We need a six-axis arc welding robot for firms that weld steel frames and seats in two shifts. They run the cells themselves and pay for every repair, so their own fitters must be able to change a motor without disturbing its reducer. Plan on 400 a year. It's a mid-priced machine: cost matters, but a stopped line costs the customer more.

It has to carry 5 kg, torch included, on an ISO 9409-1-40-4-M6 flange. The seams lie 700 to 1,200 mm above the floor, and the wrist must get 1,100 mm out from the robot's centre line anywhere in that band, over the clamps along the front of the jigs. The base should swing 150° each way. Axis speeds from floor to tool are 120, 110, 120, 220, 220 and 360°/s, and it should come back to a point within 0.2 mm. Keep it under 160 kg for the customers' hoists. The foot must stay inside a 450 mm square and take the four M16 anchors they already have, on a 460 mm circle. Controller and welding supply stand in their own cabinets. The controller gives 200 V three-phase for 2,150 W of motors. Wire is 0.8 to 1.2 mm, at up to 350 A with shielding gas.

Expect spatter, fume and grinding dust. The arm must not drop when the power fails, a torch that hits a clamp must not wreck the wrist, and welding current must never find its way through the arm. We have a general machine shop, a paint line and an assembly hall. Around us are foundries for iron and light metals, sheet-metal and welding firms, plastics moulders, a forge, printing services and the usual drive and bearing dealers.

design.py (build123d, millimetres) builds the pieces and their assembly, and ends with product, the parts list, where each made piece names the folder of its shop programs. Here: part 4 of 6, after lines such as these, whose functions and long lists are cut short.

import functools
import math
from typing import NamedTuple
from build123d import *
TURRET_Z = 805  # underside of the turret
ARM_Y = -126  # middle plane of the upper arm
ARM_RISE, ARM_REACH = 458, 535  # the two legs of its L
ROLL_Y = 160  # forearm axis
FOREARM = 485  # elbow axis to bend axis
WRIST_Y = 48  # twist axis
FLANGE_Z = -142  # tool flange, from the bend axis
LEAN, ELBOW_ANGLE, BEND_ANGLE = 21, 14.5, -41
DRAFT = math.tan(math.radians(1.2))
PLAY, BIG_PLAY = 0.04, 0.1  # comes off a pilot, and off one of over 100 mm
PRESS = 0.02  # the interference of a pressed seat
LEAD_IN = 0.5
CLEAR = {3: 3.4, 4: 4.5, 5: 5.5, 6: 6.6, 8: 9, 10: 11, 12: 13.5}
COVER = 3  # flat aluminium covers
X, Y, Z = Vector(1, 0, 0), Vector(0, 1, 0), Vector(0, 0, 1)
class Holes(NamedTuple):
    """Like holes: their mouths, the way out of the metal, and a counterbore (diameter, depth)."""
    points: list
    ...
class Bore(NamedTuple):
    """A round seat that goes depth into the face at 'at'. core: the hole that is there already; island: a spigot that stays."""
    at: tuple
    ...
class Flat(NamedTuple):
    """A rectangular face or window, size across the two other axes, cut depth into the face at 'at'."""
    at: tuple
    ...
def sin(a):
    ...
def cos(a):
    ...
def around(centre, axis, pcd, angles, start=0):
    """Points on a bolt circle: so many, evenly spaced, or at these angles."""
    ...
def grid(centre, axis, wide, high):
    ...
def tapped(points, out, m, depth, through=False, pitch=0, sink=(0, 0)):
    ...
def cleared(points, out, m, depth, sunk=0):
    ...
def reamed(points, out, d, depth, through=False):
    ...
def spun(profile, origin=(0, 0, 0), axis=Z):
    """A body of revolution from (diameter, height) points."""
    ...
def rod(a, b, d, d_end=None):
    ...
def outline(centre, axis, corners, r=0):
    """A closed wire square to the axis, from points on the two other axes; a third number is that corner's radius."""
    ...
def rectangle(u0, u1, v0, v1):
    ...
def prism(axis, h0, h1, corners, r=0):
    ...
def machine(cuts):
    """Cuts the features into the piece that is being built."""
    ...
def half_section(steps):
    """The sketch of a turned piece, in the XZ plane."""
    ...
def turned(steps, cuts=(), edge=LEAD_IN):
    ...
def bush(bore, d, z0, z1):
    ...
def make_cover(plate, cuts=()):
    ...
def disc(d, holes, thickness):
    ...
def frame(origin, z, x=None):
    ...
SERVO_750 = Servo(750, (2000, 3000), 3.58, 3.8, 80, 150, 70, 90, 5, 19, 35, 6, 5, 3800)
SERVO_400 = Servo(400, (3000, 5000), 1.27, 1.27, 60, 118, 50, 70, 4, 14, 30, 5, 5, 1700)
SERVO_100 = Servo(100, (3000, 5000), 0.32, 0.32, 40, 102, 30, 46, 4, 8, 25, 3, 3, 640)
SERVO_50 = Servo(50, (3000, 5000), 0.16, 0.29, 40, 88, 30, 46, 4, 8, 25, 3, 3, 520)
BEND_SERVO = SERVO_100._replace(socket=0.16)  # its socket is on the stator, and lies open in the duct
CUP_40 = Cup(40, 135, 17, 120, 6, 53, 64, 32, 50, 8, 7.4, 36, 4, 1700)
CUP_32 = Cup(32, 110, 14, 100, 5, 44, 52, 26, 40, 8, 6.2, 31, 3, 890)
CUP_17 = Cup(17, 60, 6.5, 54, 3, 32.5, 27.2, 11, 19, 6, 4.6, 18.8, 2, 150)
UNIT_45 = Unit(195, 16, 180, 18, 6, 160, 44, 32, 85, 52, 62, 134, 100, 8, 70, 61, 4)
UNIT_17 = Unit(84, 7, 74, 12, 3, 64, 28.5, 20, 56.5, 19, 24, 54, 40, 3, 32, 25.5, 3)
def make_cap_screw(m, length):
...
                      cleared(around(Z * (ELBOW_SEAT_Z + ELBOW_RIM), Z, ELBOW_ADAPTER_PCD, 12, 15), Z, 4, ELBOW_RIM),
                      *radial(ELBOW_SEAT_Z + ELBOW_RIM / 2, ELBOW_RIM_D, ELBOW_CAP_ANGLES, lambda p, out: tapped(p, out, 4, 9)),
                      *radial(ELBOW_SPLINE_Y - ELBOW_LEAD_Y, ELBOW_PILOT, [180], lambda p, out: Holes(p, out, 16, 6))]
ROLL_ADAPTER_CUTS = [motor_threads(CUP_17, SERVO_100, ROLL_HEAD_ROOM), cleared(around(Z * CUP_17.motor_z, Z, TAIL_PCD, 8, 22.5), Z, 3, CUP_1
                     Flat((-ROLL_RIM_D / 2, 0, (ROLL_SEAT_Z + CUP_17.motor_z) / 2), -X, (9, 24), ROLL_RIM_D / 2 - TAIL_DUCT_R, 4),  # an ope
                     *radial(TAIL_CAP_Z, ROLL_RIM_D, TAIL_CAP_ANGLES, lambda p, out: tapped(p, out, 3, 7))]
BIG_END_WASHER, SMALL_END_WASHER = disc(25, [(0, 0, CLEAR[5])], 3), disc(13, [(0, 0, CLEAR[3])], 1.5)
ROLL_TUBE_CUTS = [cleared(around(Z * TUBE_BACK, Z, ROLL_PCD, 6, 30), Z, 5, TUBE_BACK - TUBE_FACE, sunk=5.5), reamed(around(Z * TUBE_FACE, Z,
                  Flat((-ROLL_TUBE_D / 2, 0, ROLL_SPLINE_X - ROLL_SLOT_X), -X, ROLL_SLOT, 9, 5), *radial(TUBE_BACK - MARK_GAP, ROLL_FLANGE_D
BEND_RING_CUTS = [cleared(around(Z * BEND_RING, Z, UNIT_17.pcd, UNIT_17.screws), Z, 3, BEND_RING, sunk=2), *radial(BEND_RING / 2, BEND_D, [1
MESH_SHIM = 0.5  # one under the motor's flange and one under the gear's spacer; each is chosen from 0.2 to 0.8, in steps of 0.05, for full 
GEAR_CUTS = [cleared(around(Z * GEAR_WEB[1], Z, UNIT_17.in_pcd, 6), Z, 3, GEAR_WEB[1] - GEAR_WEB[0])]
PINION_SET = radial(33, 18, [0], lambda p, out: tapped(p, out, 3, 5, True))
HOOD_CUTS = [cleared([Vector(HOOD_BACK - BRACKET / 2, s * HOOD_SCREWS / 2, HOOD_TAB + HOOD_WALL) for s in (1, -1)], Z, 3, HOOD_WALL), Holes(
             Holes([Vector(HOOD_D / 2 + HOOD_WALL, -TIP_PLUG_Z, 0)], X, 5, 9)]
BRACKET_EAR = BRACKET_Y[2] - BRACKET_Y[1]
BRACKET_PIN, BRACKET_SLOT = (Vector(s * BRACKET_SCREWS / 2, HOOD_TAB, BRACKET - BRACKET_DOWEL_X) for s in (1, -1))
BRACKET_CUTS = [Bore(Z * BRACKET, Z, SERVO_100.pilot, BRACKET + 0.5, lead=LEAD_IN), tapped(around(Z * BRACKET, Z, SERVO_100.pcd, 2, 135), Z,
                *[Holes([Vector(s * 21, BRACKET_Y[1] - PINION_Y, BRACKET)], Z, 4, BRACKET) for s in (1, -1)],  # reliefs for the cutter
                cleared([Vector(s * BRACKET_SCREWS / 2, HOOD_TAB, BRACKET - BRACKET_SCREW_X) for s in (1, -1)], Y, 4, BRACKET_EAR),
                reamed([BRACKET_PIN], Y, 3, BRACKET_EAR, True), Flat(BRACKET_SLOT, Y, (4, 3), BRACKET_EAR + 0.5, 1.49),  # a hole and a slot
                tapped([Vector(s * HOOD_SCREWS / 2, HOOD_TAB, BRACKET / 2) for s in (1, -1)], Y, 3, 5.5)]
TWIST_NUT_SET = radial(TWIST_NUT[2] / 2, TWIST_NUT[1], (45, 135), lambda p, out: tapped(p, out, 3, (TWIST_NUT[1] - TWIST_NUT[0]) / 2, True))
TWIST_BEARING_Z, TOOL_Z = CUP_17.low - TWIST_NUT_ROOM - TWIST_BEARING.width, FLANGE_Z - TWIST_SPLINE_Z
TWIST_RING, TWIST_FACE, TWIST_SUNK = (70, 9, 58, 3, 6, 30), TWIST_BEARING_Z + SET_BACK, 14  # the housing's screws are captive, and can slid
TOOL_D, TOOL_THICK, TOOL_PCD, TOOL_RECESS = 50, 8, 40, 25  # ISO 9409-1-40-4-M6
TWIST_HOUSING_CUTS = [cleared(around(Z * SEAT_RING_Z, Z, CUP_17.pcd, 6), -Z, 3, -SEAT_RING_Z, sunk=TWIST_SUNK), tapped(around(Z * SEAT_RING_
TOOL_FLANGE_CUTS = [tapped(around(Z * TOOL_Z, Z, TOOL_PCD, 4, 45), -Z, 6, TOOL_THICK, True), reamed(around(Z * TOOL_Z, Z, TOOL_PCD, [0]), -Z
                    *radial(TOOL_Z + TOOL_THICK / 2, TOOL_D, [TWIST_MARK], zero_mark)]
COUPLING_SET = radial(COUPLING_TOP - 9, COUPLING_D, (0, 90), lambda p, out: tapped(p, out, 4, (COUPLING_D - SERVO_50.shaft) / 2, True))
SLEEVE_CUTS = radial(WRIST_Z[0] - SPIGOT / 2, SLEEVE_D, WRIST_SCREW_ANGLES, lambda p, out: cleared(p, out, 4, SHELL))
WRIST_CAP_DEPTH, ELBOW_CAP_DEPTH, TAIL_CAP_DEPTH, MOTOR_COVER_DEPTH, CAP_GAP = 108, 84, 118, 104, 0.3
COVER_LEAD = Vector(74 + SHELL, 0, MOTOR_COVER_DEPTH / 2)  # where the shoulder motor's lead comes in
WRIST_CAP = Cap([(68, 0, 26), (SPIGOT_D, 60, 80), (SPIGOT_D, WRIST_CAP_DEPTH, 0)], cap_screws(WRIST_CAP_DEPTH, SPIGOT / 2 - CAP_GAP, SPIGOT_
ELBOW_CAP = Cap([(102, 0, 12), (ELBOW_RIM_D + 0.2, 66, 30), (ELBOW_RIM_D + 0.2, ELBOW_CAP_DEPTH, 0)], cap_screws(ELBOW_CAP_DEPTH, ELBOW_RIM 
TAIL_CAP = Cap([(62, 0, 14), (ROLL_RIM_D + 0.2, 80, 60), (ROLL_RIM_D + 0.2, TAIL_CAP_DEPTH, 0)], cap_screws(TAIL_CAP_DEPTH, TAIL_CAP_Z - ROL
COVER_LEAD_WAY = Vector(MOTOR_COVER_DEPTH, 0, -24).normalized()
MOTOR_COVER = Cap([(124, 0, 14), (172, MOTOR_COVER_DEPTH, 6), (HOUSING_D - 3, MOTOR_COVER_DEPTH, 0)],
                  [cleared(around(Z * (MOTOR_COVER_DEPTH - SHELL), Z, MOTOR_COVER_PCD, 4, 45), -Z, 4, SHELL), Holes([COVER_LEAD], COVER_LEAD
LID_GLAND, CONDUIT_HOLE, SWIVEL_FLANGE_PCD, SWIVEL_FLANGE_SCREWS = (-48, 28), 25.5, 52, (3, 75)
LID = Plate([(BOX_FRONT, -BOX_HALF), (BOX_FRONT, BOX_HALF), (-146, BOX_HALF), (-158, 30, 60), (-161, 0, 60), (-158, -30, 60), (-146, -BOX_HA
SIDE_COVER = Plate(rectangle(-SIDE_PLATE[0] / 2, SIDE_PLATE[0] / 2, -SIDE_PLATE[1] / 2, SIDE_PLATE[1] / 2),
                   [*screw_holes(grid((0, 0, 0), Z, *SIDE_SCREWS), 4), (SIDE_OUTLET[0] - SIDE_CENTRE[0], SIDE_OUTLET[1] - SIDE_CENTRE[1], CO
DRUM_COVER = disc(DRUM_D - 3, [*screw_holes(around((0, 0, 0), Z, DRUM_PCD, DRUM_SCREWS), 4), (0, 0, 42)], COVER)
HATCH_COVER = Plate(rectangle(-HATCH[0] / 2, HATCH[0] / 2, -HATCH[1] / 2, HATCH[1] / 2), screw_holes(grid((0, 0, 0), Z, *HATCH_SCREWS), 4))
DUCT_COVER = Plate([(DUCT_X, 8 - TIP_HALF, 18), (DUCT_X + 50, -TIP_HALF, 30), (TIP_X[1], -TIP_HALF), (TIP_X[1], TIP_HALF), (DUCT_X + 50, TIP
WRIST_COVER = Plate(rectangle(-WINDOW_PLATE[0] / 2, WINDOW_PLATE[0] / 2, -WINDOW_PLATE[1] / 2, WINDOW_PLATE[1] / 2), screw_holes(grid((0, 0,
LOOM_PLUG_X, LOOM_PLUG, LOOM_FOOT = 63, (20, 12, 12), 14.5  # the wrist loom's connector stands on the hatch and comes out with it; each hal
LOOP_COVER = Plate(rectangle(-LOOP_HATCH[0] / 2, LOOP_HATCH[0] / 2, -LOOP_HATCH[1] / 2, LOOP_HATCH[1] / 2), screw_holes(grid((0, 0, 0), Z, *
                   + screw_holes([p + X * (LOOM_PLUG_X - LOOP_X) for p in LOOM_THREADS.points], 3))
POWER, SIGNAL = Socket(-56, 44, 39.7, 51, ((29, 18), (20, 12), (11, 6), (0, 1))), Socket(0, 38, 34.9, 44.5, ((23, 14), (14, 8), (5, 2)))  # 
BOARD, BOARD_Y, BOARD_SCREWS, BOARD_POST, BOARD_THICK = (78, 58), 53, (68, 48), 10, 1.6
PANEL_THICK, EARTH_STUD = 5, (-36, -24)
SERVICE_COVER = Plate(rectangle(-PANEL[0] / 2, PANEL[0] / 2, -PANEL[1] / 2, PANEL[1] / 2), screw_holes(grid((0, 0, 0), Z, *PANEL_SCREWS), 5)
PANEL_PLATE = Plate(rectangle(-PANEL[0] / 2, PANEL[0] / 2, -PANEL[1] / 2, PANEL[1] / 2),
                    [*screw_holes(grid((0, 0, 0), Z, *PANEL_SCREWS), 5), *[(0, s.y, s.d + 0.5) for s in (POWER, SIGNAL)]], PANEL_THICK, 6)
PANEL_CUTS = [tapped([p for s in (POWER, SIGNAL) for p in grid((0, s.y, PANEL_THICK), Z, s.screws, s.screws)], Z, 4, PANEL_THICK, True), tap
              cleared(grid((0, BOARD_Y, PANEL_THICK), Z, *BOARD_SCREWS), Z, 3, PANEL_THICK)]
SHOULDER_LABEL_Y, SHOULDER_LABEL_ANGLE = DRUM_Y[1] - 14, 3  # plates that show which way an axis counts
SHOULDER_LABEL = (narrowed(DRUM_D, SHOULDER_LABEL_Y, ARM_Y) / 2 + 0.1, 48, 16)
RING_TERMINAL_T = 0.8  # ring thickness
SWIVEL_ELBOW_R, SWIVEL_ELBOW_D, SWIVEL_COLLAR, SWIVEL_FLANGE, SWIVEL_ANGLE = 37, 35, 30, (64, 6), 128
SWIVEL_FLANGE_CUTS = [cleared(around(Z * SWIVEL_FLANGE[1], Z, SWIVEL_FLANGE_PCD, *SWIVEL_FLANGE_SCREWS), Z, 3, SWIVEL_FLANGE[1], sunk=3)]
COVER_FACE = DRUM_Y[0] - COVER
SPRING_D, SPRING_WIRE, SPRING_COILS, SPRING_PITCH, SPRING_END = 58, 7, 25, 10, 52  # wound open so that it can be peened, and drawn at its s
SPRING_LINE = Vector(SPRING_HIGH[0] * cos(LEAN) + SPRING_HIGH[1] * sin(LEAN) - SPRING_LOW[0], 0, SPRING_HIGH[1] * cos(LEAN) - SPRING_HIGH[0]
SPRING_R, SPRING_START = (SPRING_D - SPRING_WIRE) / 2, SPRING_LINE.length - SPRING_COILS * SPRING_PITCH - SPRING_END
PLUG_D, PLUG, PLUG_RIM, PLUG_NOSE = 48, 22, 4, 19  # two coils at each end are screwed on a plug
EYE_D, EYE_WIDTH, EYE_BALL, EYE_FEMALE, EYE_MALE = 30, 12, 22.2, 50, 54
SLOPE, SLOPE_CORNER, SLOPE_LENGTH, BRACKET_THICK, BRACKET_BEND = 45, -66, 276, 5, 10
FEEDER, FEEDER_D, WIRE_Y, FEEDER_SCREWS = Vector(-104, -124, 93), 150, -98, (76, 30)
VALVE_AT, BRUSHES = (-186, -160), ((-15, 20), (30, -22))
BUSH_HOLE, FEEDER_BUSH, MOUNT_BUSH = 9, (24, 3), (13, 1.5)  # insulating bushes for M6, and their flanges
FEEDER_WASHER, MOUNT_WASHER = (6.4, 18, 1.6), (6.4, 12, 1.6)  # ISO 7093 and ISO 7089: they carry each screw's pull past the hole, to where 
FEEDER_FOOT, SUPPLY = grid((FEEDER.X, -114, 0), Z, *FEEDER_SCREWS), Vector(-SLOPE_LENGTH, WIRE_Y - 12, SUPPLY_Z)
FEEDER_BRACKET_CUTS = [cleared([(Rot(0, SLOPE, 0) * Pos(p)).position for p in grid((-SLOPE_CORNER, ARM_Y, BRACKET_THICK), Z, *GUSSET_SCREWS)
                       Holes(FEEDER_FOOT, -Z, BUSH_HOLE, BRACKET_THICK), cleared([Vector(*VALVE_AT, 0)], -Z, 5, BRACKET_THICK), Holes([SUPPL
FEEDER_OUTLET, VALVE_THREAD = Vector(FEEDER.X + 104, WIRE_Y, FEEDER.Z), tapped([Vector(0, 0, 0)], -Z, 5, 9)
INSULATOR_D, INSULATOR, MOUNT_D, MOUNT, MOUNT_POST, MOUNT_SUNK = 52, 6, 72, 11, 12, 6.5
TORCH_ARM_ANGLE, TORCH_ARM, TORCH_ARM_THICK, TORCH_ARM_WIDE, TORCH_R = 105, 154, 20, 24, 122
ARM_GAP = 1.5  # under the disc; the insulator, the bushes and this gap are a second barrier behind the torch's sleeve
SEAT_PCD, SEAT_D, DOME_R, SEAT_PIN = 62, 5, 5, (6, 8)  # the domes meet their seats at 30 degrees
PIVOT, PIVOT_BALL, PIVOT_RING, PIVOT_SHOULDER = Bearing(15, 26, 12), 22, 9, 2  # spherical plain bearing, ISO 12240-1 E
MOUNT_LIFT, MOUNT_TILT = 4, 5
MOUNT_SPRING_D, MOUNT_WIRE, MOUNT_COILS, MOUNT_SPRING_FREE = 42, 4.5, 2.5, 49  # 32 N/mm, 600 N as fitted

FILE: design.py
CUSHION, CUSHION_SQUEEZE, MOUNT_CAP, MOUNT_CAP_FLOOR, POST_SUNK = 12, 3, 22, 5, 1.5  # the cushion is a foam ring against spatter, stuck under the arm
SHOCK_R, SHOCK_ANGLE, SHOCK_LENGTH, SHOCK_PLUNGER = 12.3, 170, 37, 5
TORCH_ANGLE, TORCH_DROP, TORCH_D, CLAMP_LENGTH, CLAMP_HALF, CLAMP_SLIT, CLAMP_SCREW_Y = 57, 26, 28, 24, 18, 5, -20
TORCH_BODY_D = 24  # the live brass body lies in a collared sleeve of glass epoxy, so that clamp, arm and mount are dead
CLAMP_DOWELS, INDEX_R, INDEX_D = 24, 17.5, 3  # two dowels clock the clamp, and a peg on the sleeve's collar clocks the torch
NECK_START, NECK_STRAIGHT, NECK_R, NECK_ANGLE, TORCH_NECK_D, TORCH_BACK, TORCH_COLLAR = 26, 19, 110, 31, 15, -75, 4
NECK_NUT = (22, NECK_START - CLAMP_LENGTH / 2 - TORCH_COLLAR, 20)
SWITCH_X, SWITCH_SCREWS = 100, 20
SWITCH_BOX_CUTS = [cleared([Vector(s * SWITCH_SCREWS / 2, 16, 0) for s in (1, -1)], Y, 4, 16)]
DISC_LOW = -INSULATOR - MOUNT
ARM_TOP = DISC_LOW - ARM_GAP
PIVOT_Z, CAP_TOP = ARM_TOP - PIVOT_SHOULDER - PIVOT_RING / 2, ARM_TOP - TORCH_ARM_THICK - CUSHION + CUSHION_SQUEEZE
SPRING_TOP, SPRING_SEAT = PIVOT_Z - PIVOT.width / 2 - 3.5, CAP_TOP - MOUNT_CAP + MOUNT_CAP_FLOOR
INSULATOR_STEPS = [(0, 2 - INSULATOR), (TOOL_RECESS, 2 - INSULATOR), (TOOL_RECESS, -INSULATOR), (INSULATOR_D, -INSULATOR), (INSULATOR_D, 0), (TOOL_RECESS - PLAY, 0), (TOOL_RECESS - PLAY, 4), (0, 4)]
INSULATOR_CUTS = [cleared(around((0, 0, 0), Z, TOOL_PCD, 4, 45), Z, 6, INSULATOR), reamed(around((0, 0, 0), Z, TOOL_PCD, 2), Z, 6, INSULATOR, True)]  # one dowel from each side, neither right through
MOUNT_STEPS = [(0, SPRING_SEAT - POST_SUNK), (MOUNT_POST - BIG_PLAY, SPRING_SEAT - POST_SUNK), (MOUNT_POST - BIG_PLAY, DISC_LOW), (MOUNT_D, DISC_LOW), (MOUNT_D, -INSULATOR - 1), (MOUNT_D - 2, -INSULATOR),
               (TOOL_RECESS - PLAY, -INSULATOR), (TOOL_RECESS - PLAY, 1.5 - INSULATOR), (0, 1.5 - INSULATOR)]
MOUNT_PLUG = tapped(around(Z * -INSULATOR, Z, SEAT_PCD, [TORCH_ARM_ANGLE + 180]), Z, 4, MOUNT, True)  # the seats are oiled through it
MOUNT_CUTS = [Holes(around(Z * DISC_LOW, Z, TOOL_PCD, 4, 45), -Z, BUSH_HOLE, MOUNT, sink=(14, MOUNT_SUNK)), reamed(around(Z * DISC_LOW, Z, SEAT_PCD, 3, TORCH_ARM_ANGLE), -Z, SEAT_D, 3),
              tapped([Z * (SPRING_SEAT - POST_SUNK)], -Z, 6, 18), reamed(around(Z * -INSULATOR, Z, TOOL_PCD, [180]), Z, 6, 6), MOUNT_PLUG]
SPRING_PLATE_STEPS = [(MOUNT_POST, SPRING_SEAT + MOUNT_LIFT), (16, SPRING_SEAT + MOUNT_LIFT), (16, SPRING_TOP), (MOUNT_SPRING_D, SPRING_TOP), (MOUNT_SPRING_D, SPRING_TOP + 2), (18, SPRING_TOP + 2),
                      (18, PIVOT_Z - PIVOT.width / 2), (PIVOT.bore + PRESS, PIVOT_Z - PIVOT.width / 2), (PIVOT.bore + PRESS, PIVOT_Z + PIVOT.width / 2), (MOUNT_POST, PIVOT_Z + PIVOT.width / 2)]  # its sleeve carries the pivot, and slides on the post
CUSHION_PLATE = disc(MOUNT_D - 2, [(0, 0, MOUNT_SPRING_D + 6)], CUSHION)
MOUNT_CAP_STEPS = [(0, -MOUNT_CAP), (62, -MOUNT_CAP), (68, 3 - MOUNT_CAP), (68, -11), (60, -7), (60, 0), (MOUNT_SPRING_D + 1, 0), (MOUNT_SPRING_D + 1, SPRING_SEAT - CAP_TOP), (0, SPRING_SEAT - CAP_TOP)]
MOUNT_CAP_CUTS = [Holes([Z * (SPRING_SEAT - CAP_TOP)], Z, CLEAR[6], MOUNT_CAP_FLOOR, sink=(MOUNT_POST, POST_SUNK)), tapped([Vector(SHOCK_R, 0, -MOUNT_CAP)], -Z, 6, MOUNT_CAP_FLOOR, True, 0.75),
                  *[Flat(v * 36 - Z * MOUNT_CAP, -Z, size, 7, 2) for v, size in ((X, (10, 5)), (-X, (10, 5)), (Y, (5, 10)), (-Y, (5, 10)))]]  # notches for a hook spanner
ARM_PINS = reamed(around((TORCH_R, 0, -TORCH_ARM_THICK), Z, CLAMP_DOWELS, 2, 90 + TORCH_ANGLE - TORCH_ARM_ANGLE), -Z, 4, 7)
TORCH_ARM_CUTS = [Bore((0, 0, 0), Z, PIVOT.d - 3, PIVOT_SHOULDER + 1), reamed(around((0, 0, 0), Z, SEAT_PCD, 3), Z, SEAT_PIN[0], SEAT_PIN[1] + 1),
                  Bore(Z * -TORCH_ARM_THICK, -Z, MOUNT_SPRING_D + 5, TORCH_ARM_THICK - PIVOT_SHOULDER - PIVOT_RING), Bore(Z * (-PIVOT_SHOULDER - PIVOT_RING), -Z, PIVOT.d - PRESS, PIVOT_RING, lead=LEAD_IN),
                  cleared([X * TORCH_R], Z, 8, TORCH_ARM_THICK, sunk=11), ARM_PINS,
                  tapped([X * (TORCH_ARM - 11)], Z, 6, TORCH_ARM_THICK, True), Holes([Vector(TORCH_ARM, 0, -TORCH_ARM_THICK / 2)], X, 8, 18, through=False),  # socket and lock screw for a teaching pointer
                  tapped([Vector(SWITCH_X + s * SWITCH_SCREWS / 2, TORCH_ARM_WIDE / 2, -TORCH_ARM_THICK / 2) for s in (1, -1)], Y, 4, 10)]
CLAMP_PLAN = [(-CLAMP_HALF, CLAMP_SCREW_Y - 7, 3), (CLAMP_HALF, CLAMP_SCREW_Y - 7, 3), (CLAMP_HALF, TORCH_DROP, 1), (-CLAMP_HALF, TORCH_DROP, 1)]
CLAMP_PIN, CLAMP_SLOT = around((0, TORCH_DROP, CLAMP_LENGTH / 2), Y, CLAMP_DOWELS, 2)
CLAMP_PINS = [reamed([CLAMP_PIN], Y, 4, 6), Flat(CLAMP_SLOT, Y, (5, 4), 6, 1.99)]  # a hole and a slot, so that both dowels go in
CLAMP_CUTS = [Bore(Z * CLAMP_LENGTH, Z, TORCH_D, CLAMP_LENGTH + 0.5, lead=LEAD_IN), Flat((0, CLAMP_SCREW_Y, CLAMP_LENGTH), Z, (CLAMP_SLIT, 22), CLAMP_LENGTH + 0.5, 2.49), reamed([Vector(0, INDEX_R, CLAMP_LENGTH)], Z, INDEX_D, 4.5),
              tapped([Vector(0, TORCH_DROP, CLAMP_LENGTH / 2)], Y, 8, TORCH_DROP - TORCH_D / 2 + 1, True), *CLAMP_PINS, cleared([Vector(CLAMP_HALF, CLAMP_SCREW_Y, CLAMP_LENGTH / 2)], X, 6, CLAMP_HALF - CLAMP_SLIT / 2),
              tapped([Vector(-CLAMP_HALF, CLAMP_SCREW_Y, CLAMP_LENGTH / 2)], -X, 6, CLAMP_HALF - CLAMP_SLIT / 2, True)]


def make_insulator():
    return turned(INSULATOR_STEPS, INSULATOR_CUTS)


def make_insulating_bush(d, flange):
    return turned([(6.2, 0), (d, 0), (d, flange), (BUSH_HOLE - 0.1, flange), (BUSH_HOLE - 0.1, flange + 4.2), (6.2, flange + 4.2)], edge=0.2)


def make_mount_disc():
    return turned(MOUNT_STEPS, MOUNT_CUTS)


def make_cushion():
    return make_cover(CUSHION_PLATE)


def make_mount_cap():
    return turned(MOUNT_CAP_STEPS, MOUNT_CAP_CUTS)


def make_spring_plate():
    return turned(SPRING_PLATE_STEPS)


def make_mount_spring():
    with BuildPart() as spring:
        revolve(half_section(bush(MOUNT_SPRING_D - 2 * MOUNT_WIRE, MOUNT_SPRING_D, 0, SPRING_TOP - SPRING_SEAT)), Axis.Z)
    return spring.part


def make_seat_pin():
    """Its head stands on z = 0, and meets the seat's rim at ARM_GAP."""
    with BuildPart() as pin:
        with Locations((0, 0, ARM_GAP - math.sqrt(DOME_R ** 2 - SEAT_D ** 2 / 4))):
            Sphere(DOME_R)
        split(bisect_by=Plane.XY)
        add(spun([(0, -SEAT_PIN[1]), (SEAT_PIN[0] - 1, -SEAT_PIN[1]), (SEAT_PIN[0] + PRESS, 0.5 - SEAT_PIN[1]), (SEAT_PIN[0] + PRESS, 0), (0, 0)]))
    return pin.part


def make_pivot_ring(outer):
    """The ball's centre is the origin."""
    with BuildPart() as ring:
        if outer:
            add(make_bush(PIVOT.bore, PIVOT.d, PIVOT_RING).moved(Pos(0, 0, -PIVOT_RING / 2)))
            Sphere(PIVOT_BALL / 2 + 0.03, mode=Mode.SUBTRACT)
        else:
            Sphere(PIVOT_BALL / 2)
            Box(PIVOT.d, PIVOT.d, PIVOT.width, mode=Mode.INTERSECT)
            Hole(PIVOT.bore / 2)
    return ring.part


def torch_arm_plan():
    half, head = TORCH_ARM_WIDE / 2, TORCH_ARM - 22
    with BuildSketch() as plan:
        Circle(MOUNT_D / 2)
        Polygon((0, -half), (head - 4, -half), (head, -half - 4), (TORCH_ARM, -half - 4), (TORCH_ARM, half + 4), (head, half + 4), (head - 4, half), (0, half), align=None)
        fillet([v for v in plan.vertices() if 0 < v.X < head - 1], 7)
        fillet([v for v in plan.vertices() if v.X > TORCH_ARM - 1], 3)
    return plan.sketch


def make_torch_arm():
    plan = torch_arm_plan()
    with BuildPart() as arm:
        extrude(plan, TORCH_ARM_THICK, dir=-Z)
        machine(TORCH_ARM_CUTS)
    return arm.part


def make_torch_clamp():
    with BuildPart() as clamp:
        extrude(Face(outline((0, 0, 0), Z, CLAMP_PLAN)), CLAMP_LENGTH, dir=Z)
        machine(CLAMP_CUTS)
    return clamp.part

def make_torch_body():
    front = CLAMP_LENGTH / 2 + TORCH_COLLAR
    return turned([(0, TORCH_BACK), (19, TORCH_BACK), (TORCH_BODY_D, TORCH_BACK + 22), (TORCH_BODY_D, front), (20, front), (20, NECK_START), (0, NECK_START)])


def make_torch_sleeve():
    face, collar = CLAMP_LENGTH / 2, 2 * INDEX_R + INDEX_D + 2
    with BuildPart() as sleeve:
        add(turned([(19, TORCH_BACK), (23, TORCH_BACK), (TORCH_D - PLAY, TORCH_BACK + 22), (TORCH_D - PLAY, face), (collar, face), (collar, face + TORCH_COLLAR), (TORCH_BODY_D, face + TORCH_COLLAR), (TORCH_BODY_D, TORCH_BACK + 22)]))
        add(rod((0, INDEX_R, face - 4), (0, INDEX_R, face), INDEX_D - PLAY))
    return sleeve.part


def make_torch_neck():
    """Along Z, then curving toward +Y."""
    end = NECK_START + NECK_STRAIGHT
    with BuildPart() as neck:
        add(rod(Z * NECK_START, Z * end, TORCH_NECK_D))
        revolve(Face(Wire.make_circle(TORCH_NECK_D / 2, Plane.XY.offset(end))), Axis((0, NECK_R, end), -X), NECK_ANGLE)
    return neck.part


def make_nozzle_insulator():
    return turned(bush(3, 17, 0, 26))


def make_gas_nozzle():
    return turned([(3, 0), (19, 0), (19, 3), (21, 4), (21, 42), (16, 84), (13, 84), (16, 30), (3, 30)])


def make_contact_tip():
    return turned([(1.2, 30), (8, 30), (8, 70), (5, 82), (1.2, 82)])


def make_shock_switch():
    """Its plunger's tip is the origin."""
    return turned([(0, -SHOCK_PLUNGER - SHOCK_LENGTH), (6, -SHOCK_PLUNGER - SHOCK_LENGTH), (6, -SHOCK_PLUNGER), (3.1, -SHOCK_PLUNGER), (3.1, -3 * SHOCK_PLUNGER), (0, -3 * SHOCK_PLUNGER)], edge=0.3)


def make_shock_plunger():
    return turned(bush(0, 3, -2 * SHOCK_PLUNGER, 0), edge=0.3)


def make_switch_box():
    with BuildPart() as box:
        add(prism(Y, 0, 16, rectangle(-16, 16, -10, 30), 2))
        add([rod((-16, 8, 20), (-26, 8, 20), 10), rod((-16, 8, -2), (-24, 8, -2), 6)])
        machine(SWITCH_BOX_CUTS)
    return box.part


# ---------------------------------------------------------------- where it all stands
COLUMN, TURRET = Rot(0, 0, COLUMN_TURN), Pos(0, 0, TURRET_Z)
ARM = TURRET * Pos(SHOULDER) * Rot(0, LEAN, 0)
FORE = ARM * Pos(ELBOW) * Rot(0, ELBOW_ANGLE, 0)
WRIST = FORE * Pos(FOREARM, WRIST_Y, 0) * Rot(0, BEND_ANGLE, 0)
TOOL, FEED = WRIST * Pos(0, 0, FLANGE_Z), ARM * Pos(SLOPE_CORNER, 0, GUSSET_TOP) * Rot(0, -SLOPE, 0)
WORLD, FLIP, HALF_TURN = Location(), Rot(180, 0, 0), Rot(0, 0, 180)

AT_CARRIER, AT_SWIVEL, AT_TABLE, AT_MOTOR_PLATE, AT_BELT = (Pos(0, 0, z) for z in (CARRIER_Z, CARRIER_Z + CARRIER, TABLE_Z, MOTOR_PLATE_Z, BELT_Z))
AT_SHOULDER, AT_SHOULDER_OUT = TURRET * frame(SHOULDER + Y * SHOULDER_SPLINE_Y, Y, X), ARM * frame(Y * SHOULDER_SPLINE_Y, Y, X)
AT_ELBOW, AT_ELBOW_OUT = ARM * frame(ELBOW + Y * ELBOW_SPLINE_Y, -Y, X), FORE * frame(Y * ELBOW_SPLINE_Y, -Y, X)
AT_ROLL, AT_BEND, AT_TWIST = FORE * frame((ROLL_SPLINE_X, ROLL_Y, 0), -X, Y), FORE * frame(BEND + Y * BEND_SEAT_Y, -Y, X), WRIST * Pos(0, 0, TWIST_SPLINE_Z)
AT_PINION, AT_GEAR = FORE * frame(BEND + Y * PINION_Y, -X, -Y), FORE * frame(BEND + Y * PINION_Y, Y, X)
AT_BRACKET = FORE * frame((BEND_MOTOR_X + BRACKET, PINION_Y, 0), -X, Z)
SWIVEL_MOTOR, SHOULDER_MOTOR = frame((BELT_CENTRES, 0, MOTOR_PLATE_Z), -Z, Y), AT_SHOULDER * Pos(0, 0, CUP_40.motor_z)
ELBOW_MOTOR, ROLL_MOTOR = AT_ELBOW * Pos(0, 0, CUP_32.motor_z) * HALF_TURN, AT_ROLL * Pos(0, 0, CUP_17.motor_z) * HALF_TURN
BEND_MOTOR, TWIST_MOTOR = AT_PINION * Pos(0, 0, FOREARM - BEND_MOTOR_X + MESH_SHIM) * HALF_TURN, WRIST * Pos(0, 0, WRIST_Z[1])

AT_PANEL = COLUMN * frame((PANEL_X, 0, PANEL_Z), -X, -Y)
AT_SERVICE_COVER, AT_EARTH = AT_PANEL * Pos(0, SERVICE_Z - PANEL_Z, 0), AT_PANEL * frame((*EARTH_STUD, 0), -Z, -Y)
AT_BOARD = AT_PANEL * Pos(0, BOARD_Y, -BOARD_POST) * FLIP
AT_LID, AT_SIDE_COVER = TURRET * Pos(0, 0, BOX_TOP), TURRET * frame((SIDE_CENTRE[0], -BOX_HALF, SIDE_CENTRE[1]), -Y, X)
AT_LID_GLAND, AT_SIDE_GLAND = AT_LID * Pos(*LID_GLAND, COVER), TURRET * frame((SIDE_OUTLET[0], -BOX_HALF - COVER, SIDE_OUTLET[1]), -Y, X)
AT_MOTOR_COVER = TURRET * frame(SHOULDER + Y * (HOUSING_Y[1] + MOTOR_COVER_DEPTH), -Y, X)
AT_GROMMET = AT_MOTOR_COVER * frame(COVER_LEAD, COVER_LEAD_WAY)
AT_DRUM_COVER = ARM * frame(Y * DRUM_Y[0], -Y, X)
AT_SWIVEL_ELBOW = TURRET * frame(SHOULDER + Y * COVER_FACE, -Y, Vector(cos(SWIVEL_ANGLE), 0, -sin(SWIVEL_ANGLE)))
AT_SWIVEL_COLLAR = AT_SWIVEL_ELBOW * frame((SWIVEL_ELBOW_R, 0, 4 + SWIVEL_ELBOW_R), X)
AT_ELBOW_CAP, AT_TAIL_CAP = AT_ELBOW * Pos(0, 0, ELBOW_SEAT_Z + CAP_GAP + ELBOW_CAP_DEPTH) * FLIP, AT_ROLL * Pos(0, 0, ROLL_SEAT_Z + CAP_GAP + TAIL_CAP_DEPTH) * FLIP
AT_WRIST_CAP = WRIST * Pos(0, 0, WRIST_Z[1] + CAP_GAP + WRIST_CAP_DEPTH) * FLIP
AT_CLIP = AT_ELBOW_CAP * Plane(ELBOW_CAP.holes[0].points[0], x_dir=Z.cross(ELBOW_CAP.holes[0].out), z_dir=ELBOW_CAP.holes[0].out).location
AT_ELBOW_GLAND, AT_HUB_GLAND = ARM * frame((OUTLET_X, PAD_Y + 1, ARM_RISE), -Y), FORE * frame(GLAND_WAY * HUB_GLAND_R + Y * HUB_GLAND_Y, GLAND_WAY)
AT_HATCH, AT_DUCT_COVER, AT_WRIST_COVER = FORE * Pos(*HATCH_CENTRE, HATCH_Z), FORE * frame(Y * DUCT_Y, Y, X), WRIST * frame(Y * WINDOW_Y, -Y, X)
AT_LOOP_COVER, AT_JACK = FORE * frame((LOOP_X, LOOP_Y, 0), Y, X), AT_CARRIER * Pos(JACK_AT)
AT_LOOM_PLUG = AT_LOOP_COVER * Pos(LOOM_PLUG_X - LOOP_X, 0, 0)
AT_LEAD_CLIP = TURRET * frame(LEAD_CLIP_HOLE.points[0], LEAD_CLIP_HOLE.out, Vector(sin(LEAD_CLIP_ANGLE), 0, -cos(LEAD_CLIP_ANGLE))) * Rot(0, 0, 90 - LEAD_CLIP_TURN)
AT_SHOULDER_LABEL = (ARM * frame(Y * SHOULDER_LABEL_Y, -Y, X) * Rot(0, 0, SHOULDER_LABEL_ANGLE) * Pos(SHOULDER_LABEL[0], 0, 0) * Rot(0, math.degrees(DRAFT), 0)
                     * Pos(-SHOULDER_LABEL[0], 0, -SHOULDER_LABEL[2] / 2) * Rot(0, 0, -SHOULDER_LABEL[1] / 2))
AT_SWIVEL_STOP, AT_SHOULDER_STOP, AT_DOG = AT_SWIVEL * Pos(-SWIVEL_STOP_R, 0, 0), TURRET * Pos(STOP_AT), AT_TABLE * Pos(SWIVEL_STOP_R, 0, 0) * FLIP
AT_ELBOW_STOP = ARM * frame(ELBOW + Vector(-ELBOW_STOP_R, ELBOW_STOP_Y, 0), Y)
AT_LOWER_EYE = TURRET * frame(SHOULDER + Vector(SPRING_LOW[0], SPRING_Y, SPRING_LOW[1]), SPRING_LINE, Y.cross(SPRING_LINE))
AT_UPPER_EYE = AT_LOWER_EYE * Pos(0, 0, SPRING_LINE.length)
AT_LOWER_PLUG, AT_UPPER_PLUG = AT_LOWER_EYE * Pos(0, 0, SPRING_START), AT_UPPER_EYE * Pos(0, 0, -SPRING_END)
AT_FEEDER_MOTOR, AT_SUPPLY, AT_CONNECTOR = FEED * frame(FEEDER, -Y, X), FEED * frame(SUPPLY, -X), FEED * frame(FEEDER_OUTLET, X)
AT_VALVE, AT_STAY = FEED * Pos(*VALVE_AT, BRACKET_THICK), ARM * Pos(STAY_X, ARM_Y, STAY_Z)
AT_TORCH_ARM = TOOL * Pos(0, 0, ARM_TOP) * Rot(0, 0, TORCH_ARM_ANGLE)
AT_TORCH = AT_TORCH_ARM * Pos(TORCH_R, 0, -TORCH_ARM_THICK - TORCH_DROP) * Rot(0, 0, TORCH_ANGLE - TORCH_ARM_ANGLE) * frame((0, 0, 0), X, Y)
AT_CLAMP = AT_TORCH * Pos(0, 0, -CLAMP_LENGTH / 2)
AT_NOZZLE = AT_TORCH * Pos(0, NECK_R, NECK_START + NECK_STRAIGHT) * Rot(-NECK_ANGLE, 0, 0) * Pos(0, -NECK_R, 0)
AT_SWITCH_BOX, AT_PIVOT = AT_TORCH_ARM * Pos(SWITCH_X, TORCH_ARM_WIDE / 2, -TORCH_ARM_THICK / 2), AT_TORCH_ARM * Pos(0, 0, PIVOT_Z - ARM_TOP)
AT_MOUNT_CAP = TOOL * Pos(0, 0, CAP_TOP) * Rot(0, 0, SHOCK_ANGLE)
AT_SHOCK_SWITCH = AT_MOUNT_CAP * Pos(SHOCK_R, 0, SPRING_TOP - CAP_TOP)
SWITCH_TOP, NOZZLE_Z = UNIT_45.out_z - STOP_POST - 12 - SWITCH_GAP, 26
STOPS = [AT_SWIVEL_STOP, AT_SHOULDER_STOP, AT_ELBOW_STOP]


def wrapped(place, label, angle, z):
    """A plate round the Z axis, by the angle of its middle and the height of its lower edge."""
    return place * Pos(0, 0, z) * Rot(0, 0, angle - label[1] / 2)


def spots(place, points, out=Z):
    return [place * frame(p, out) for p in points]


# pieces of which there are several
SPOTS = {
    "Motor post": spots(Pos(0, 0, CARRIER_Z - POST), around((0, 0, 0), Z, POST_PCD, 4, 45)),
    "Overtravel switch": spots(AT_SWIVEL, around(Z * SWITCH_TOP, Z, 2 * SWIVEL_STOP_R, SWITCH_ANGLES)),
    "Switch nut": [AT_CARRIER * Rot(0, 0, a) * Pos(SWIVEL_STOP_R, 0, -6) * Rot(0, 0, 30) for a in SWITCH_ANGLES],
    "Standoff": spots(AT_BOARD * FLIP, grid((0, 0, 0), Z, *BOARD_SCREWS)),
    "Stop post": STOPS,
    "Stop sleeve": [at * Pos(0, 0, STOP_FOOT) for at in STOPS],
    "Earth washer": [AT_EARTH, AT_EARTH * Pos(0, 0, 1 + RING_TERMINAL_T)],
    "Feeder bush": spots(FEED, [p - Z * FEEDER_BUSH[1] for p in FEEDER_FOOT]),
    "Feeder washer": spots(FEED, [p - Z * FEEDER_BUSH[1] for p in FEEDER_FOOT], -Z),
    "Insulating bush": spots(TOOL, around(Z * (DISC_LOW + MOUNT_SUNK - MOUNT_BUSH[1]), Z, TOOL_PCD, 4, 45)),
    "Mount washer": spots(TOOL, around(Z * (DISC_LOW + MOUNT_SUNK - MOUNT_BUSH[1]), Z, TOOL_PCD, 4, 45), -Z),
    "Seat pin": spots(AT_TORCH_ARM, around((0, 0, 0), Z, SEAT_PCD, 3)),
    "Pin washer": [AT_LOWER_EYE * frame(Y * (BALL_WIDTH / 2), Y), AT_UPPER_EYE * frame(Y * (-BALL_WIDTH / 2), -Y)],
    "Balancer nut": [AT_LOWER_EYE * Pos(0, 0, EYE_FEMALE), AT_LOWER_PLUG * Pos(0, 0, -PLUG_RIM - 6), AT_UPPER_PLUG * Pos(0, 0, PLUG_NOSE)],
}


class Fixing(NamedTuple):
    """Like screws or pins, each on its seat with z pointing out of the work."""
    d: int
    length: int
    seats: list
    standard: str = "ISO4762"

    @property
    def bought(self):
        return f"{self.standard} {'' if self.standard == 'ISO2338' else 'M'}{self.d}x{self.length}"

    @property
    def shape(self):
        return {"ISO4762": make_cap_screw, "ISO7380": make_button_screw, "ISO4026": make_set_screw, "ISO2338": make_dowel}[self.standard](self.d, self.length)


def screws(place, cuts, m, length, far=False):
    """A cap screw in each clearance hole of its size; far: the heads lie where the drill comes out."""
    holes = [h for h in cuts if isinstance(h, Holes) and h.d == CLEAR[m]]
    return Fixing(m, length, [s for h in holes for s in spots(place, [p - h.out * (h.depth if far else h.sink[1]) for p in h.points], -h.out if far else h.out)])


def cover_screws(place, plate, m, length):
    return Fixing(m, length, spots(place, [(x, y, plate.thickness) for x, y, d, *_ in plate.holes if d == CLEAR[m]]))


def motor_screws(place, m, length):
    return Fixing(m.screw, length, spots(place, m.holes(m.flange)))


def cup_screws(place, c, length):
    return Fixing(c.screw, length, spots(place, c.boss_holes(c.boss_top + c.washer)))


def spline_screws(place, c, length):
    return Fixing(c.screw, length, spots(place, c.rim_holes(c.width)))


def end_of(motor, m):
    """Where the end washer lies, half a millimetre past the motor's shaft."""
    return motor * Pos(0, 0, -m.shaft_length - 0.5) * FLIP


def end_screw(motor, m, washer, length):
    return Fixing(m.end_screw, length, [end_of(motor, m) * Pos(0, 0, washer.thickness)])


def dowel(place, cuts, d, length, sunk):
    return Fixing(d, length, [s for h in cuts if isinstance(h, Holes) and h.kind == "ream" for s in spots(place, [p - h.out * sunk for p in h.points], h.out)], "ISO2338")


def set_screws(place, cuts, length):
    return Fixing(cuts[0].d, length, [s for h in cuts for s in spots(place, [p + h.out * (length - h.depth) for p in h.points], h.out)], "ISO4026")


AT_SHOULDER_RING, AT_ELBOW_RING, AT_TWIST_RING = AT_SHOULDER * Pos(0, 0, SHOULDER_JOINT.bearing_z), AT_ELBOW * Pos(0, 0, ELBOW_JOINT.bearing_z), AT_TWIST * Pos(0, 0, TWIST_BEARING_Z)
AT_SHOULDER_CLAMP, AT_ELBOW_CLAMP = AT_SHOULDER_OUT * Pos(0, 0, SHOULDER_JOINT.clamp_z), AT_ELBOW_OUT * Pos(0, 0, ELBOW_JOINT.clamp_z)
AT_BEND_RING, AT_TWIST_END, AT_TWIST_NUT = AT_BEND * Pos(0, 0, UNIT_17.flange), AT_TWIST * Pos(0, 0, CUP_17.motor_z), AT_TWIST_RING * Pos(0, 0, TWIST_BEARING.width)
SPOTS["Nut set screw, thread lock"] = SPOTS["Nut set screw tip"] = [s for h in TWIST_NUT_SET for s in spots(AT_TWIST_NUT, [h.points[0] - h.out * h.depth], h.out)]
FIXINGS = {
    "Carrier screw": screws(AT_CARRIER, CARRIER_CUTS[:1], 8, 25),
    "Jack post screw": screws(AT_CARRIER, CARRIER_CUTS[1:], 8, 25),
    "Jack screw": Fixing(6, 25, [AT_CARRIER * frame((PLATE_BACK - 25, JACK_AT.Y, JACK_Z), -X)]),
    "Swivel unit screw": screws(AT_SWIVEL, [UNIT_45.flange_holes], 6, 30),
    "Post screw": Fixing(8, 90, spots(AT_MOTOR_PLATE, around((0, 0, 0), Z, POST_PCD, 4, 45), -Z)),
    "Swivel motor screw": motor_screws(SWIVEL_MOTOR, SERVO_750, 16),
    "Swivel end screw": end_screw(SWIVEL_MOTOR, SERVO_750, BIG_END_WASHER, 12),
    "Pulley screw": screws(AT_BELT, PULLEY_CUTS, 4, 30, far=True),
    "Stop screw": Fixing(12, 30, [s * Pos(0, 0, STOP_POST) for s in STOPS]),
    "Panel screw": cover_screws(AT_PANEL, PANEL_PLATE, 5, 12),
    "Service cover screw": cover_screws(AT_SERVICE_COVER, SERVICE_COVER, 5, 10),
    "Earth screw": Fixing(5, 8, [AT_EARTH * Pos(0, 0, 2 + RING_TERMINAL_T)]),
    "Socket screw": Fixing(4, 8, [seat for s in (POWER, SIGNAL) for seat in spots(AT_PANEL, grid((0, s.y, PANEL_THICK + 3), Z, s.screws, s.screws))]),
    "Standoff screw": screws(AT_PANEL, PANEL_CUTS, 3, 10),
    "Board screw": Fixing(3, 6, spots(AT_BOARD, grid(Z * BOARD_THICK, Z, *BOARD_SCREWS))),
    "Table screw": screws(AT_TABLE, TABLE_CUTS, 8, 20),
    "Dog screw": Fixing(12, 25, [AT_DOG * Pos(0, 0, STOP_POST)]),
    "Turret dowel": dowel(AT_TABLE, TABLE_CUTS, 8, 16, 8),
    "Turret screw": screws(TURRET, TURRET_CUTS, 8, 25),
    "Lock screw": Fixing(10, 10, spots(TURRET, [LOCK_HOLE.points[0] - LOCK_HOLE.out * LOCK_HOLE.sink[1]], LOCK_HOLE.out)),
    "Lead clip screw": Fixing(5, 10, [AT_LEAD_CLIP * Pos(0, 0, 2)]),
    "Lid screw": cover_screws(AT_LID, LID, 4, 10),
    "Side cover screw": cover_screws(AT_SIDE_COVER, SIDE_COVER, 4, 8),
    "Shoulder retainer screw": screws(AT_SHOULDER_RING, retainer_cuts(*SHOULDER_JOINT.ring), 6, 20),
    "Shoulder spline screw": spline_screws(AT_SHOULDER, CUP_40, 30),
    "Shoulder adapter screw": screws(AT_SHOULDER, SHOULDER_ADAPTER_CUTS, 8, 25),
    "Shoulder motor screw": motor_screws(SHOULDER_MOTOR, SERVO_750, 20),
    "Shoulder end screw": end_screw(SHOULDER_MOTOR, SERVO_750, BIG_END_WASHER, 12),
    "Motor cover screw": screws(AT_MOTOR_COVER, MOTOR_COVER.holes, 4, 10),
    "Shoulder clamp screw": screws(AT_SHOULDER_CLAMP, clamp_cuts(SHOULDER_JOINT), 5, 16),
    "Shoulder cup screw": cup_screws(AT_SHOULDER_OUT, CUP_40, 25),
    "Arm dowel": dowel(AT_SHOULDER_OUT, hub_cuts(SHOULDER_JOINT), 8, 20, 10),
    "Arm screw": screws(ARM, UPPER_ARM_CUTS, 10, 30, far=True),
    "Drum cover screw": cover_screws(AT_DRUM_COVER, DRUM_COVER, 4, 10),
    "Drum plug": Fixing(10, 8, [s for h in DRUM_PLUGS + LIMIT_HOLES for s in spots(ARM, [h.points[0] - h.out * 0.5], h.out)], "ISO4026"),
    "Swivel flange screw": screws(AT_DRUM_COVER * Pos(0, 0, COVER), SWIVEL_FLANGE_CUTS, 3, 6),
    "Elbow retainer screw": screws(AT_ELBOW_RING, retainer_cuts(*ELBOW_JOINT.ring), 5, 20),
    "Elbow spline screw": spline_screws(AT_ELBOW, CUP_32, 25),
    "Elbow adapter screw": screws(AT_ELBOW, ELBOW_ADAPTER_CUTS, 4, 20),
    "Elbow motor screw": motor_screws(ELBOW_MOTOR, SERVO_400, 16),
    "Elbow end screw": end_screw(ELBOW_MOTOR, SERVO_400, BIG_END_WASHER, 12),
    "Elbow cap screw": screws(AT_ELBOW_CAP, ELBOW_CAP.holes[1:], 4, 8),
    "Clip screw": Fixing(4, 10, [AT_CLIP * Pos(0, 0, 1.5)], "ISO7380"),
    "Elbow clamp screw": screws(AT_ELBOW_CLAMP, clamp_cuts(ELBOW_JOINT), 3, 10),
    "Elbow cup screw": cup_screws(AT_ELBOW_OUT, CUP_32, 20),
    "Hub dowel": dowel(AT_ELBOW_OUT, hub_cuts(ELBOW_JOINT), 6, 20, 10),
    "Hub screw": screws(FORE, ELBOW_HUB_CUTS, 8, 25, far=True),
    "Neck dowel": dowel(FORE, FOREARM_CUTS, 6, 16, 8),
    "Neck screw": Fixing(8, 25, spots(FORE, around(Y * (HUB_Y[1] + NECK_FLANGE), Y, NECK_PCD, NECK_SCREWS), Y)),
    "Roll spline screw": spline_screws(AT_ROLL, CUP_17, 12),
    "Roll adapter screw": screws(AT_ROLL, ROLL_ADAPTER_CUTS, 3, 20),
    "Roll motor screw": motor_screws(ROLL_MOTOR, SERVO_100, 12),
    "Roll end screw": end_screw(ROLL_MOTOR, SERVO_100, SMALL_END_WASHER, 8),
    "Tail cap screw": screws(AT_TAIL_CAP, TAIL_CAP.holes, 3, 8),
    "Loop hatch screw": cover_screws(AT_LOOP_COVER, LOOP_COVER, 4, 10),
    "Loom socket screw": cover_screws(AT_LOOP_COVER, LOOP_COVER, 3, 8),
    "Roll grease plug": Fixing(6, 8, spots(FORE, [ROLL_PLUG.points[0] - Y], Y), "ISO4026"),
    "Roll cup screw": cup_screws(AT_ROLL, CUP_17, 12),
    "Roll dowel": dowel(AT_ROLL, ROLL_TUBE_CUTS, 5, 12, 5),
    "Roll flange screw": screws(AT_ROLL, ROLL_TUBE_CUTS, 5, 12),
    "Bend ring screw": screws(AT_BEND_RING, BEND_RING_CUTS, 3, 20),
    "Bend motor screw": motor_screws(BEND_MOTOR, BEND_SERVO, 12),

    "Bracket screw": screws(AT_BRACKET, BRACKET_CUTS, 4, 20),
    "Bracket dowel": Fixing(3, BRACKET_DOWEL_SUNK + BRACKET_DOWEL_OUT, spots(AT_BRACKET, [p - Y * (BRACKET_EAR + BRACKET_DOWEL_SUNK) for p in (BRACKET_PIN, BRACKET_SLOT)], Y), "ISO2338"),
    "Hood screw": screws(AT_GEAR, HOOD_CUTS, 3, 6),
    "Pinion set screw": set_screws(AT_PINION, PINION_SET, 5),
    "Gear screw": screws(AT_GEAR, GEAR_CUTS, 3, 25)._replace(standard="ISO7380"),
    "Hatch screw": cover_screws(AT_HATCH, HATCH_COVER, 4, 10),
    "Duct cover screw": cover_screws(AT_DUCT_COVER, DUCT_COVER, 4, 8),
    "Grease plug": Fixing(10, 8, [FORE * frame((TIP_X[1] - 1, PINION_Y, TIP_PLUG_Z), X)], "ISO4026"),
    "Wrist screw": Fixing(3, 16, spots(WRIST, around(Y * NECK_INSIDE, Y, UNIT_17.out_pcd, 12), -Y)),
    "Wrist cover screw": cover_screws(AT_WRIST_COVER, WRIST_COVER, 4, 10),
    "Wrist cap screw": screws(AT_WRIST_CAP, WRIST_CAP.holes, 4, 8),
    "Sleeve screw": screws(WRIST, SLEEVE_CUTS, 4, 8),
    "Twist motor screw": motor_screws(TWIST_MOTOR, SERVO_50, 12),
    "Coupling set screw": set_screws(AT_TWIST, COUPLING_SET, 5),
    "Twist end screw": end_screw(AT_TWIST_END, SERVO_50, SMALL_END_WASHER, 8),
    "Twist housing screw": screws(AT_TWIST, TWIST_HOUSING_CUTS, 3, 30),
    "Twist retainer screw": screws(AT_TWIST_RING, retainer_cuts(*TWIST_RING), 3, 20),
    "Twist cup screw": cup_screws(AT_TWIST, CUP_17, 12),
    "Flange dowel": dowel(AT_TWIST, TOOL_FLANGE_CUTS, 6, 12, TOOL_THICK),
    "Mount screw": Fixing(6, 20, [s * Pos(0, 0, MOUNT_WASHER[2]) for s in SPOTS["Mount washer"]], "ISO7380"),
    "Mount dowel": dowel(TOOL, MOUNT_CUTS[3:], 6, 10, 6),
    "Mount plug": Fixing(4, 6, spots(TOOL, MOUNT_PLUG.points), "ISO7380"),
    "Mount cap screw": Fixing(6, 20, [AT_MOUNT_CAP * Pos(0, 0, -MOUNT_CAP) * FLIP]),
    "Clamp dowel": dowel(AT_TORCH_ARM, [ARM_PINS], 4, 12, 7),
    "Holder screw": screws(AT_TORCH_ARM, TORCH_ARM_CUTS, 8, 20),
    "Torch clamp screw": screws(AT_CLAMP, CLAMP_CUTS, 6, 35),
    "Pointer screw": Fixing(6, 12, [AT_TORCH_ARM * Pos(TORCH_ARM - 11, 0, 0)]),
    "Switch box screw": screws(AT_SWITCH_BOX, SWITCH_BOX_CUTS, 4, 25),
    "Lower pin": Fixing(12, 40, [AT_LOWER_EYE * frame(Y * (-BALL_WIDTH / 2), -Y)]),
    "Upper pin": Fixing(12, 40, [AT_UPPER_EYE * frame(Y * (BALL_WIDTH / 2), Y)]),
    "Gusset screw": screws(FEED, FEEDER_BRACKET_CUTS[:1], 6, 16),
    "Feeder screw": Fixing(6, 20, [s * Pos(0, 0, FEEDER_WASHER[2]) for s in SPOTS["Feeder washer"]]),
    "Valve screw": screws(FEED, FEEDER_BRACKET_CUTS, 5, 12),
}
# What turns, reverses or ends in grease is locked; the compound also seals the tapped holes that go through.
LOCKED = [name for name in FIXINGS if name.endswith(("end screw", "set screw", "cup screw", "spline screw", "motor screw", " pin")) or name in (
    "Pulley screw", "Gear screw", "Stop screw", "Dog screw", "Table screw", "Shoulder clamp screw", "Elbow clamp screw", "Roll flange screw", "Wrist screw", "Mount screw", "Mount cap screw", "Holder screw",
    "Gusset screw", "Feeder screw", "Valve screw", "Sleeve screw", "Swivel flange screw", "Jack screw", "Hood screw", "Drum plug")]


def called(name):
    return f"{name}, thread lock" if name in LOCKED else name


def fitted(name):
    return [seat * FIXINGS[name].shape for seat in FIXINGS[name].seats]


# ---------------------------------------------------------------- words for the product's description
ORANGE, GREY = "#e8641e paint", "#3a3d3f paint"
IRON, CAST, ALLOY, SHEET = "cast iron", "aluminium A356", "aluminium 6061-T6", "aluminium 5052-H32"
STEEL, MILD, PLATE_STEEL = "alloy steel 42CrMo4", "mild steel S235", "structural steel S355"


def point(place, *at):
    return [round(c, 2) for c in (place * Pos(*at or (0, 0, 0))).position]


def way(place, v=Z):
    return [round(c, 5) for c in (place * Pos(v)).position - place.position]


def copies(*names):
    """All copies of these pieces; a name with its number stands for itself."""
    count = lambda n: len(FIXINGS[n].seats if n in FIXINGS else SPOTS.get(n, [n]))
    return [c for n in names for c in ([called(n[:-2]) + n[-2:]] if n[-1].isdigit() else [f"{called(n)}-{k + 1}" for k in range(count(n))])]


def made(folder, material, finish, **more):
    return {"folder": folder, "material": material, "finish": finish, **more}


def bought(name, material, finish, grams, *threads, **more):
    return {"bought": name, "material": material, "finish": finish, "grams": grams, **({"threads": [t for kind in threads for t in kind]} if threads else {}), **more}


def female(*holes):
    return [{"male": False, "d": h.d, "pitch": h.pitch, "from": list(p), "to": list(p - h.out * h.depth)} for h in holes for p in h.points]


def thread(male, d, pitch, z0, z1):
    return [{"male": male, "d": d, "pitch": pitch, "from": [0, 0, z0], "to": [0, 0, z1]}]


def servo(axis, m):
    name = f"AC servo motor 200 V {m.watts} W, {m.torque} N m, top speed {m.rpm[1]} rpm, rated at {m.rpm[0]}, with shaft seal, 24 V holding brake {m.brake} N m and absolute encoder" + ", socket forward" * (m.socket < 0.55)
    return {f"{axis} stator": bought(name, "aluminium", "black paint", round(0.52 * m.grams)), f"{axis} rotor": bought(name, "steel", "bright steel", round(0.22 * m.grams), female(m.end_thread)),
            f"{axis} brake": bought(name, "steel", "black paint", round(0.2 * m.grams)), f"{axis} encoder": bought(name, "plastic", "#a02018 plastic", round(0.06 * m.grams))}


def cup_set(axis, c, ratio, torque):
    name = f"strain wave reducer, cup set size {c.size} with keyed hub, {ratio} to 1, {torque} N m"
    return {f"{axis} circular spline": bought(name, "cast iron", "grey steel", round(0.5 * c.grams)), f"{axis} flexspline": bought(name, "alloy steel", "bright steel", round(0.2 * c.grams)),
            f"{axis} wave generator": bought(name, "bearing steel", "bright steel", round(0.3 * c.grams))}


def hollow_unit(axis, u, size, ratio, torque, grams, finish="grey steel"):
    name = f"strain wave reducer, hollow unit {size}, {ratio} to 1, {torque} N m, bore {u.bore}"
    return {f"{axis} reducer housing": bought(name, "alloy steel", finish, grams[0]), f"{axis} reducer output": bought(name, "alloy steel", finish, grams[1], female(u.out_holes)),
            f"{axis} reducer input": bought(name, "alloy steel", "bright steel", grams[2], female(u.in_holes))}


def rings(name):
    return f"{name} bearing outer ring", f"{name} bearing inner ring"


def bearing(name, kind, b, rating, grams):
    return {ring: bought(f"{kind} {b.bore} x {b.d} x {b.width}, {rating}", "bearing steel", "ground steel", g) for ring, g in zip(rings(name), grams)}


def seal(s, grams):
    return bought(f"rotary shaft seal {s.bore} x {s.d} x {s.width}, type A, nbr", "rubber NBR", "black rubber", grams)


def gland(name, sizes, grams, finish="black plastic"):
    return bought(f"{name} M{sizes[0]} x 1.5, nylon", "PA6", finish, grams, thread(True, sizes[0], 1.5, 0, -sizes[1]))


def lock_nut(m, flats, high):
    return bought(f"hex lock nut M{m}x1.5, {flats} across flats, {high} high", "brass", "nickel", round(m * high / 12), thread(False, m, 1.5, 0, high))


def motor(axis):
    return [f"{axis} {part}" for part in ("stator", "rotor", "brake", "encoder")]


def reducer(axis):
    return [f"{axis} reducer {part}" for part in ("housing", "output", "input")]


def put(names, place, v=Z, travel=60):
    return {"put": [names] if names[0] == "@" else copies(*[names] if isinstance(names, str) else names), "from": way(place, v), "travel": travel}


def screwed(names):
    """Down the guide rod, then round and round on the plug's groove."""
    return {"put": names, "path": [way(AT_LOWER_EYE, Z * 3 * SPRING_PITCH), way(AT_LOWER_EYE, Z * 190)], "lead": SPRING_PITCH, "at": point(AT_LOWER_EYE)}


def fix(*names):
    """The steps that drive these screws and pins home, one for each direction."""
    steps = []
    for name in names:
        ways = [way(seat) for seat in FIXINGS[name].seats]
        steps += [{"put": [c for c, v in zip(copies(name), ways) if v == w], "from": w, "travel": FIXINGS[name].length + 2} for k, w in enumerate(ways) if w not in ways[:k]]
    return steps


def group(name, first, *steps):
    return {"group": name, "steps": [{"put": copies(*[first] if isinstance(first, str) else first)}, *steps]}


def stop(k):
    return [put(f"{name}-{k}", STOPS[k - 1], Z, 32) for name in ("Stop post", "Stop screw", "Stop sleeve")]


def output_group(axis, place, pin):
    """The dowel is pressed first, while the bare hub lies on the anvil."""
    return group(f"{axis} output", f"{axis} output hub", *fix(pin), put(rings(axis), place), put(f"{axis} clamp ring", place), *fix(f"{axis} clamp screw"),
                 put(f"{axis} friction shim", place), put(f"{axis} flexspline", place), put(f"{axis} washer ring", place), *fix(f"{axis} cup screw"))


def spline_first(axis, place):
    """The circular spline is meshed with the flexspline while that is still round."""
    return [put(f"{axis} circular spline", place), *fix(f"{axis} spline screw")]


def motor_group(axis, place, *first):
    return group(f"{axis} motor", f"{axis} adapter", *first, put(motor(axis), place), *fix(f"{axis} motor screw"), put(f"{axis} wave generator", place, -Z), put(f"{axis} end washer", place, -Z), *fix(f"{axis} end screw"))


def held(*seats, position=0.025, faces=()):
    """Seats that are held closer than the general tolerance: a point on each one's axis, its diameter and, if not H7, its band; and faces that are held to 0.05."""
    return {"general": "ISO 2768-mK", "features": [*({"at": list(at), "d": d, "size": size[0] if size else "H7", "position": position, "ra": 1.6} for at, d, *size in seats), *({"at": list(at), "place": 0.05} for at in faces)]}


def hinge(name, on, moves, place, axis=Z, span=None, pose=0):
    return {"name": name, "type": "hinge", "on": on, "moves": moves, "at": point(place), "axis": way(place, axis), **({"range": [a - pose for a in span]} if span else {})}


# ---------------------------------------------------------------- cable ways
def run(body, place, *points):
    """Points of a cable on one body; a pair is a point and the cable's direction there."""
    pairs = [p if len(tuple(p)) == 2 else (p, None) for p in points]
    return [(body, Vector(point(place, Vector(p))), v and Vector(way(place, Vector(v)))) for p, v in pairs]


def along(body, place, path, count):
    return run(body, place, *[(path @ (k / count), path % (k / count)) for k in range(count + 1)])
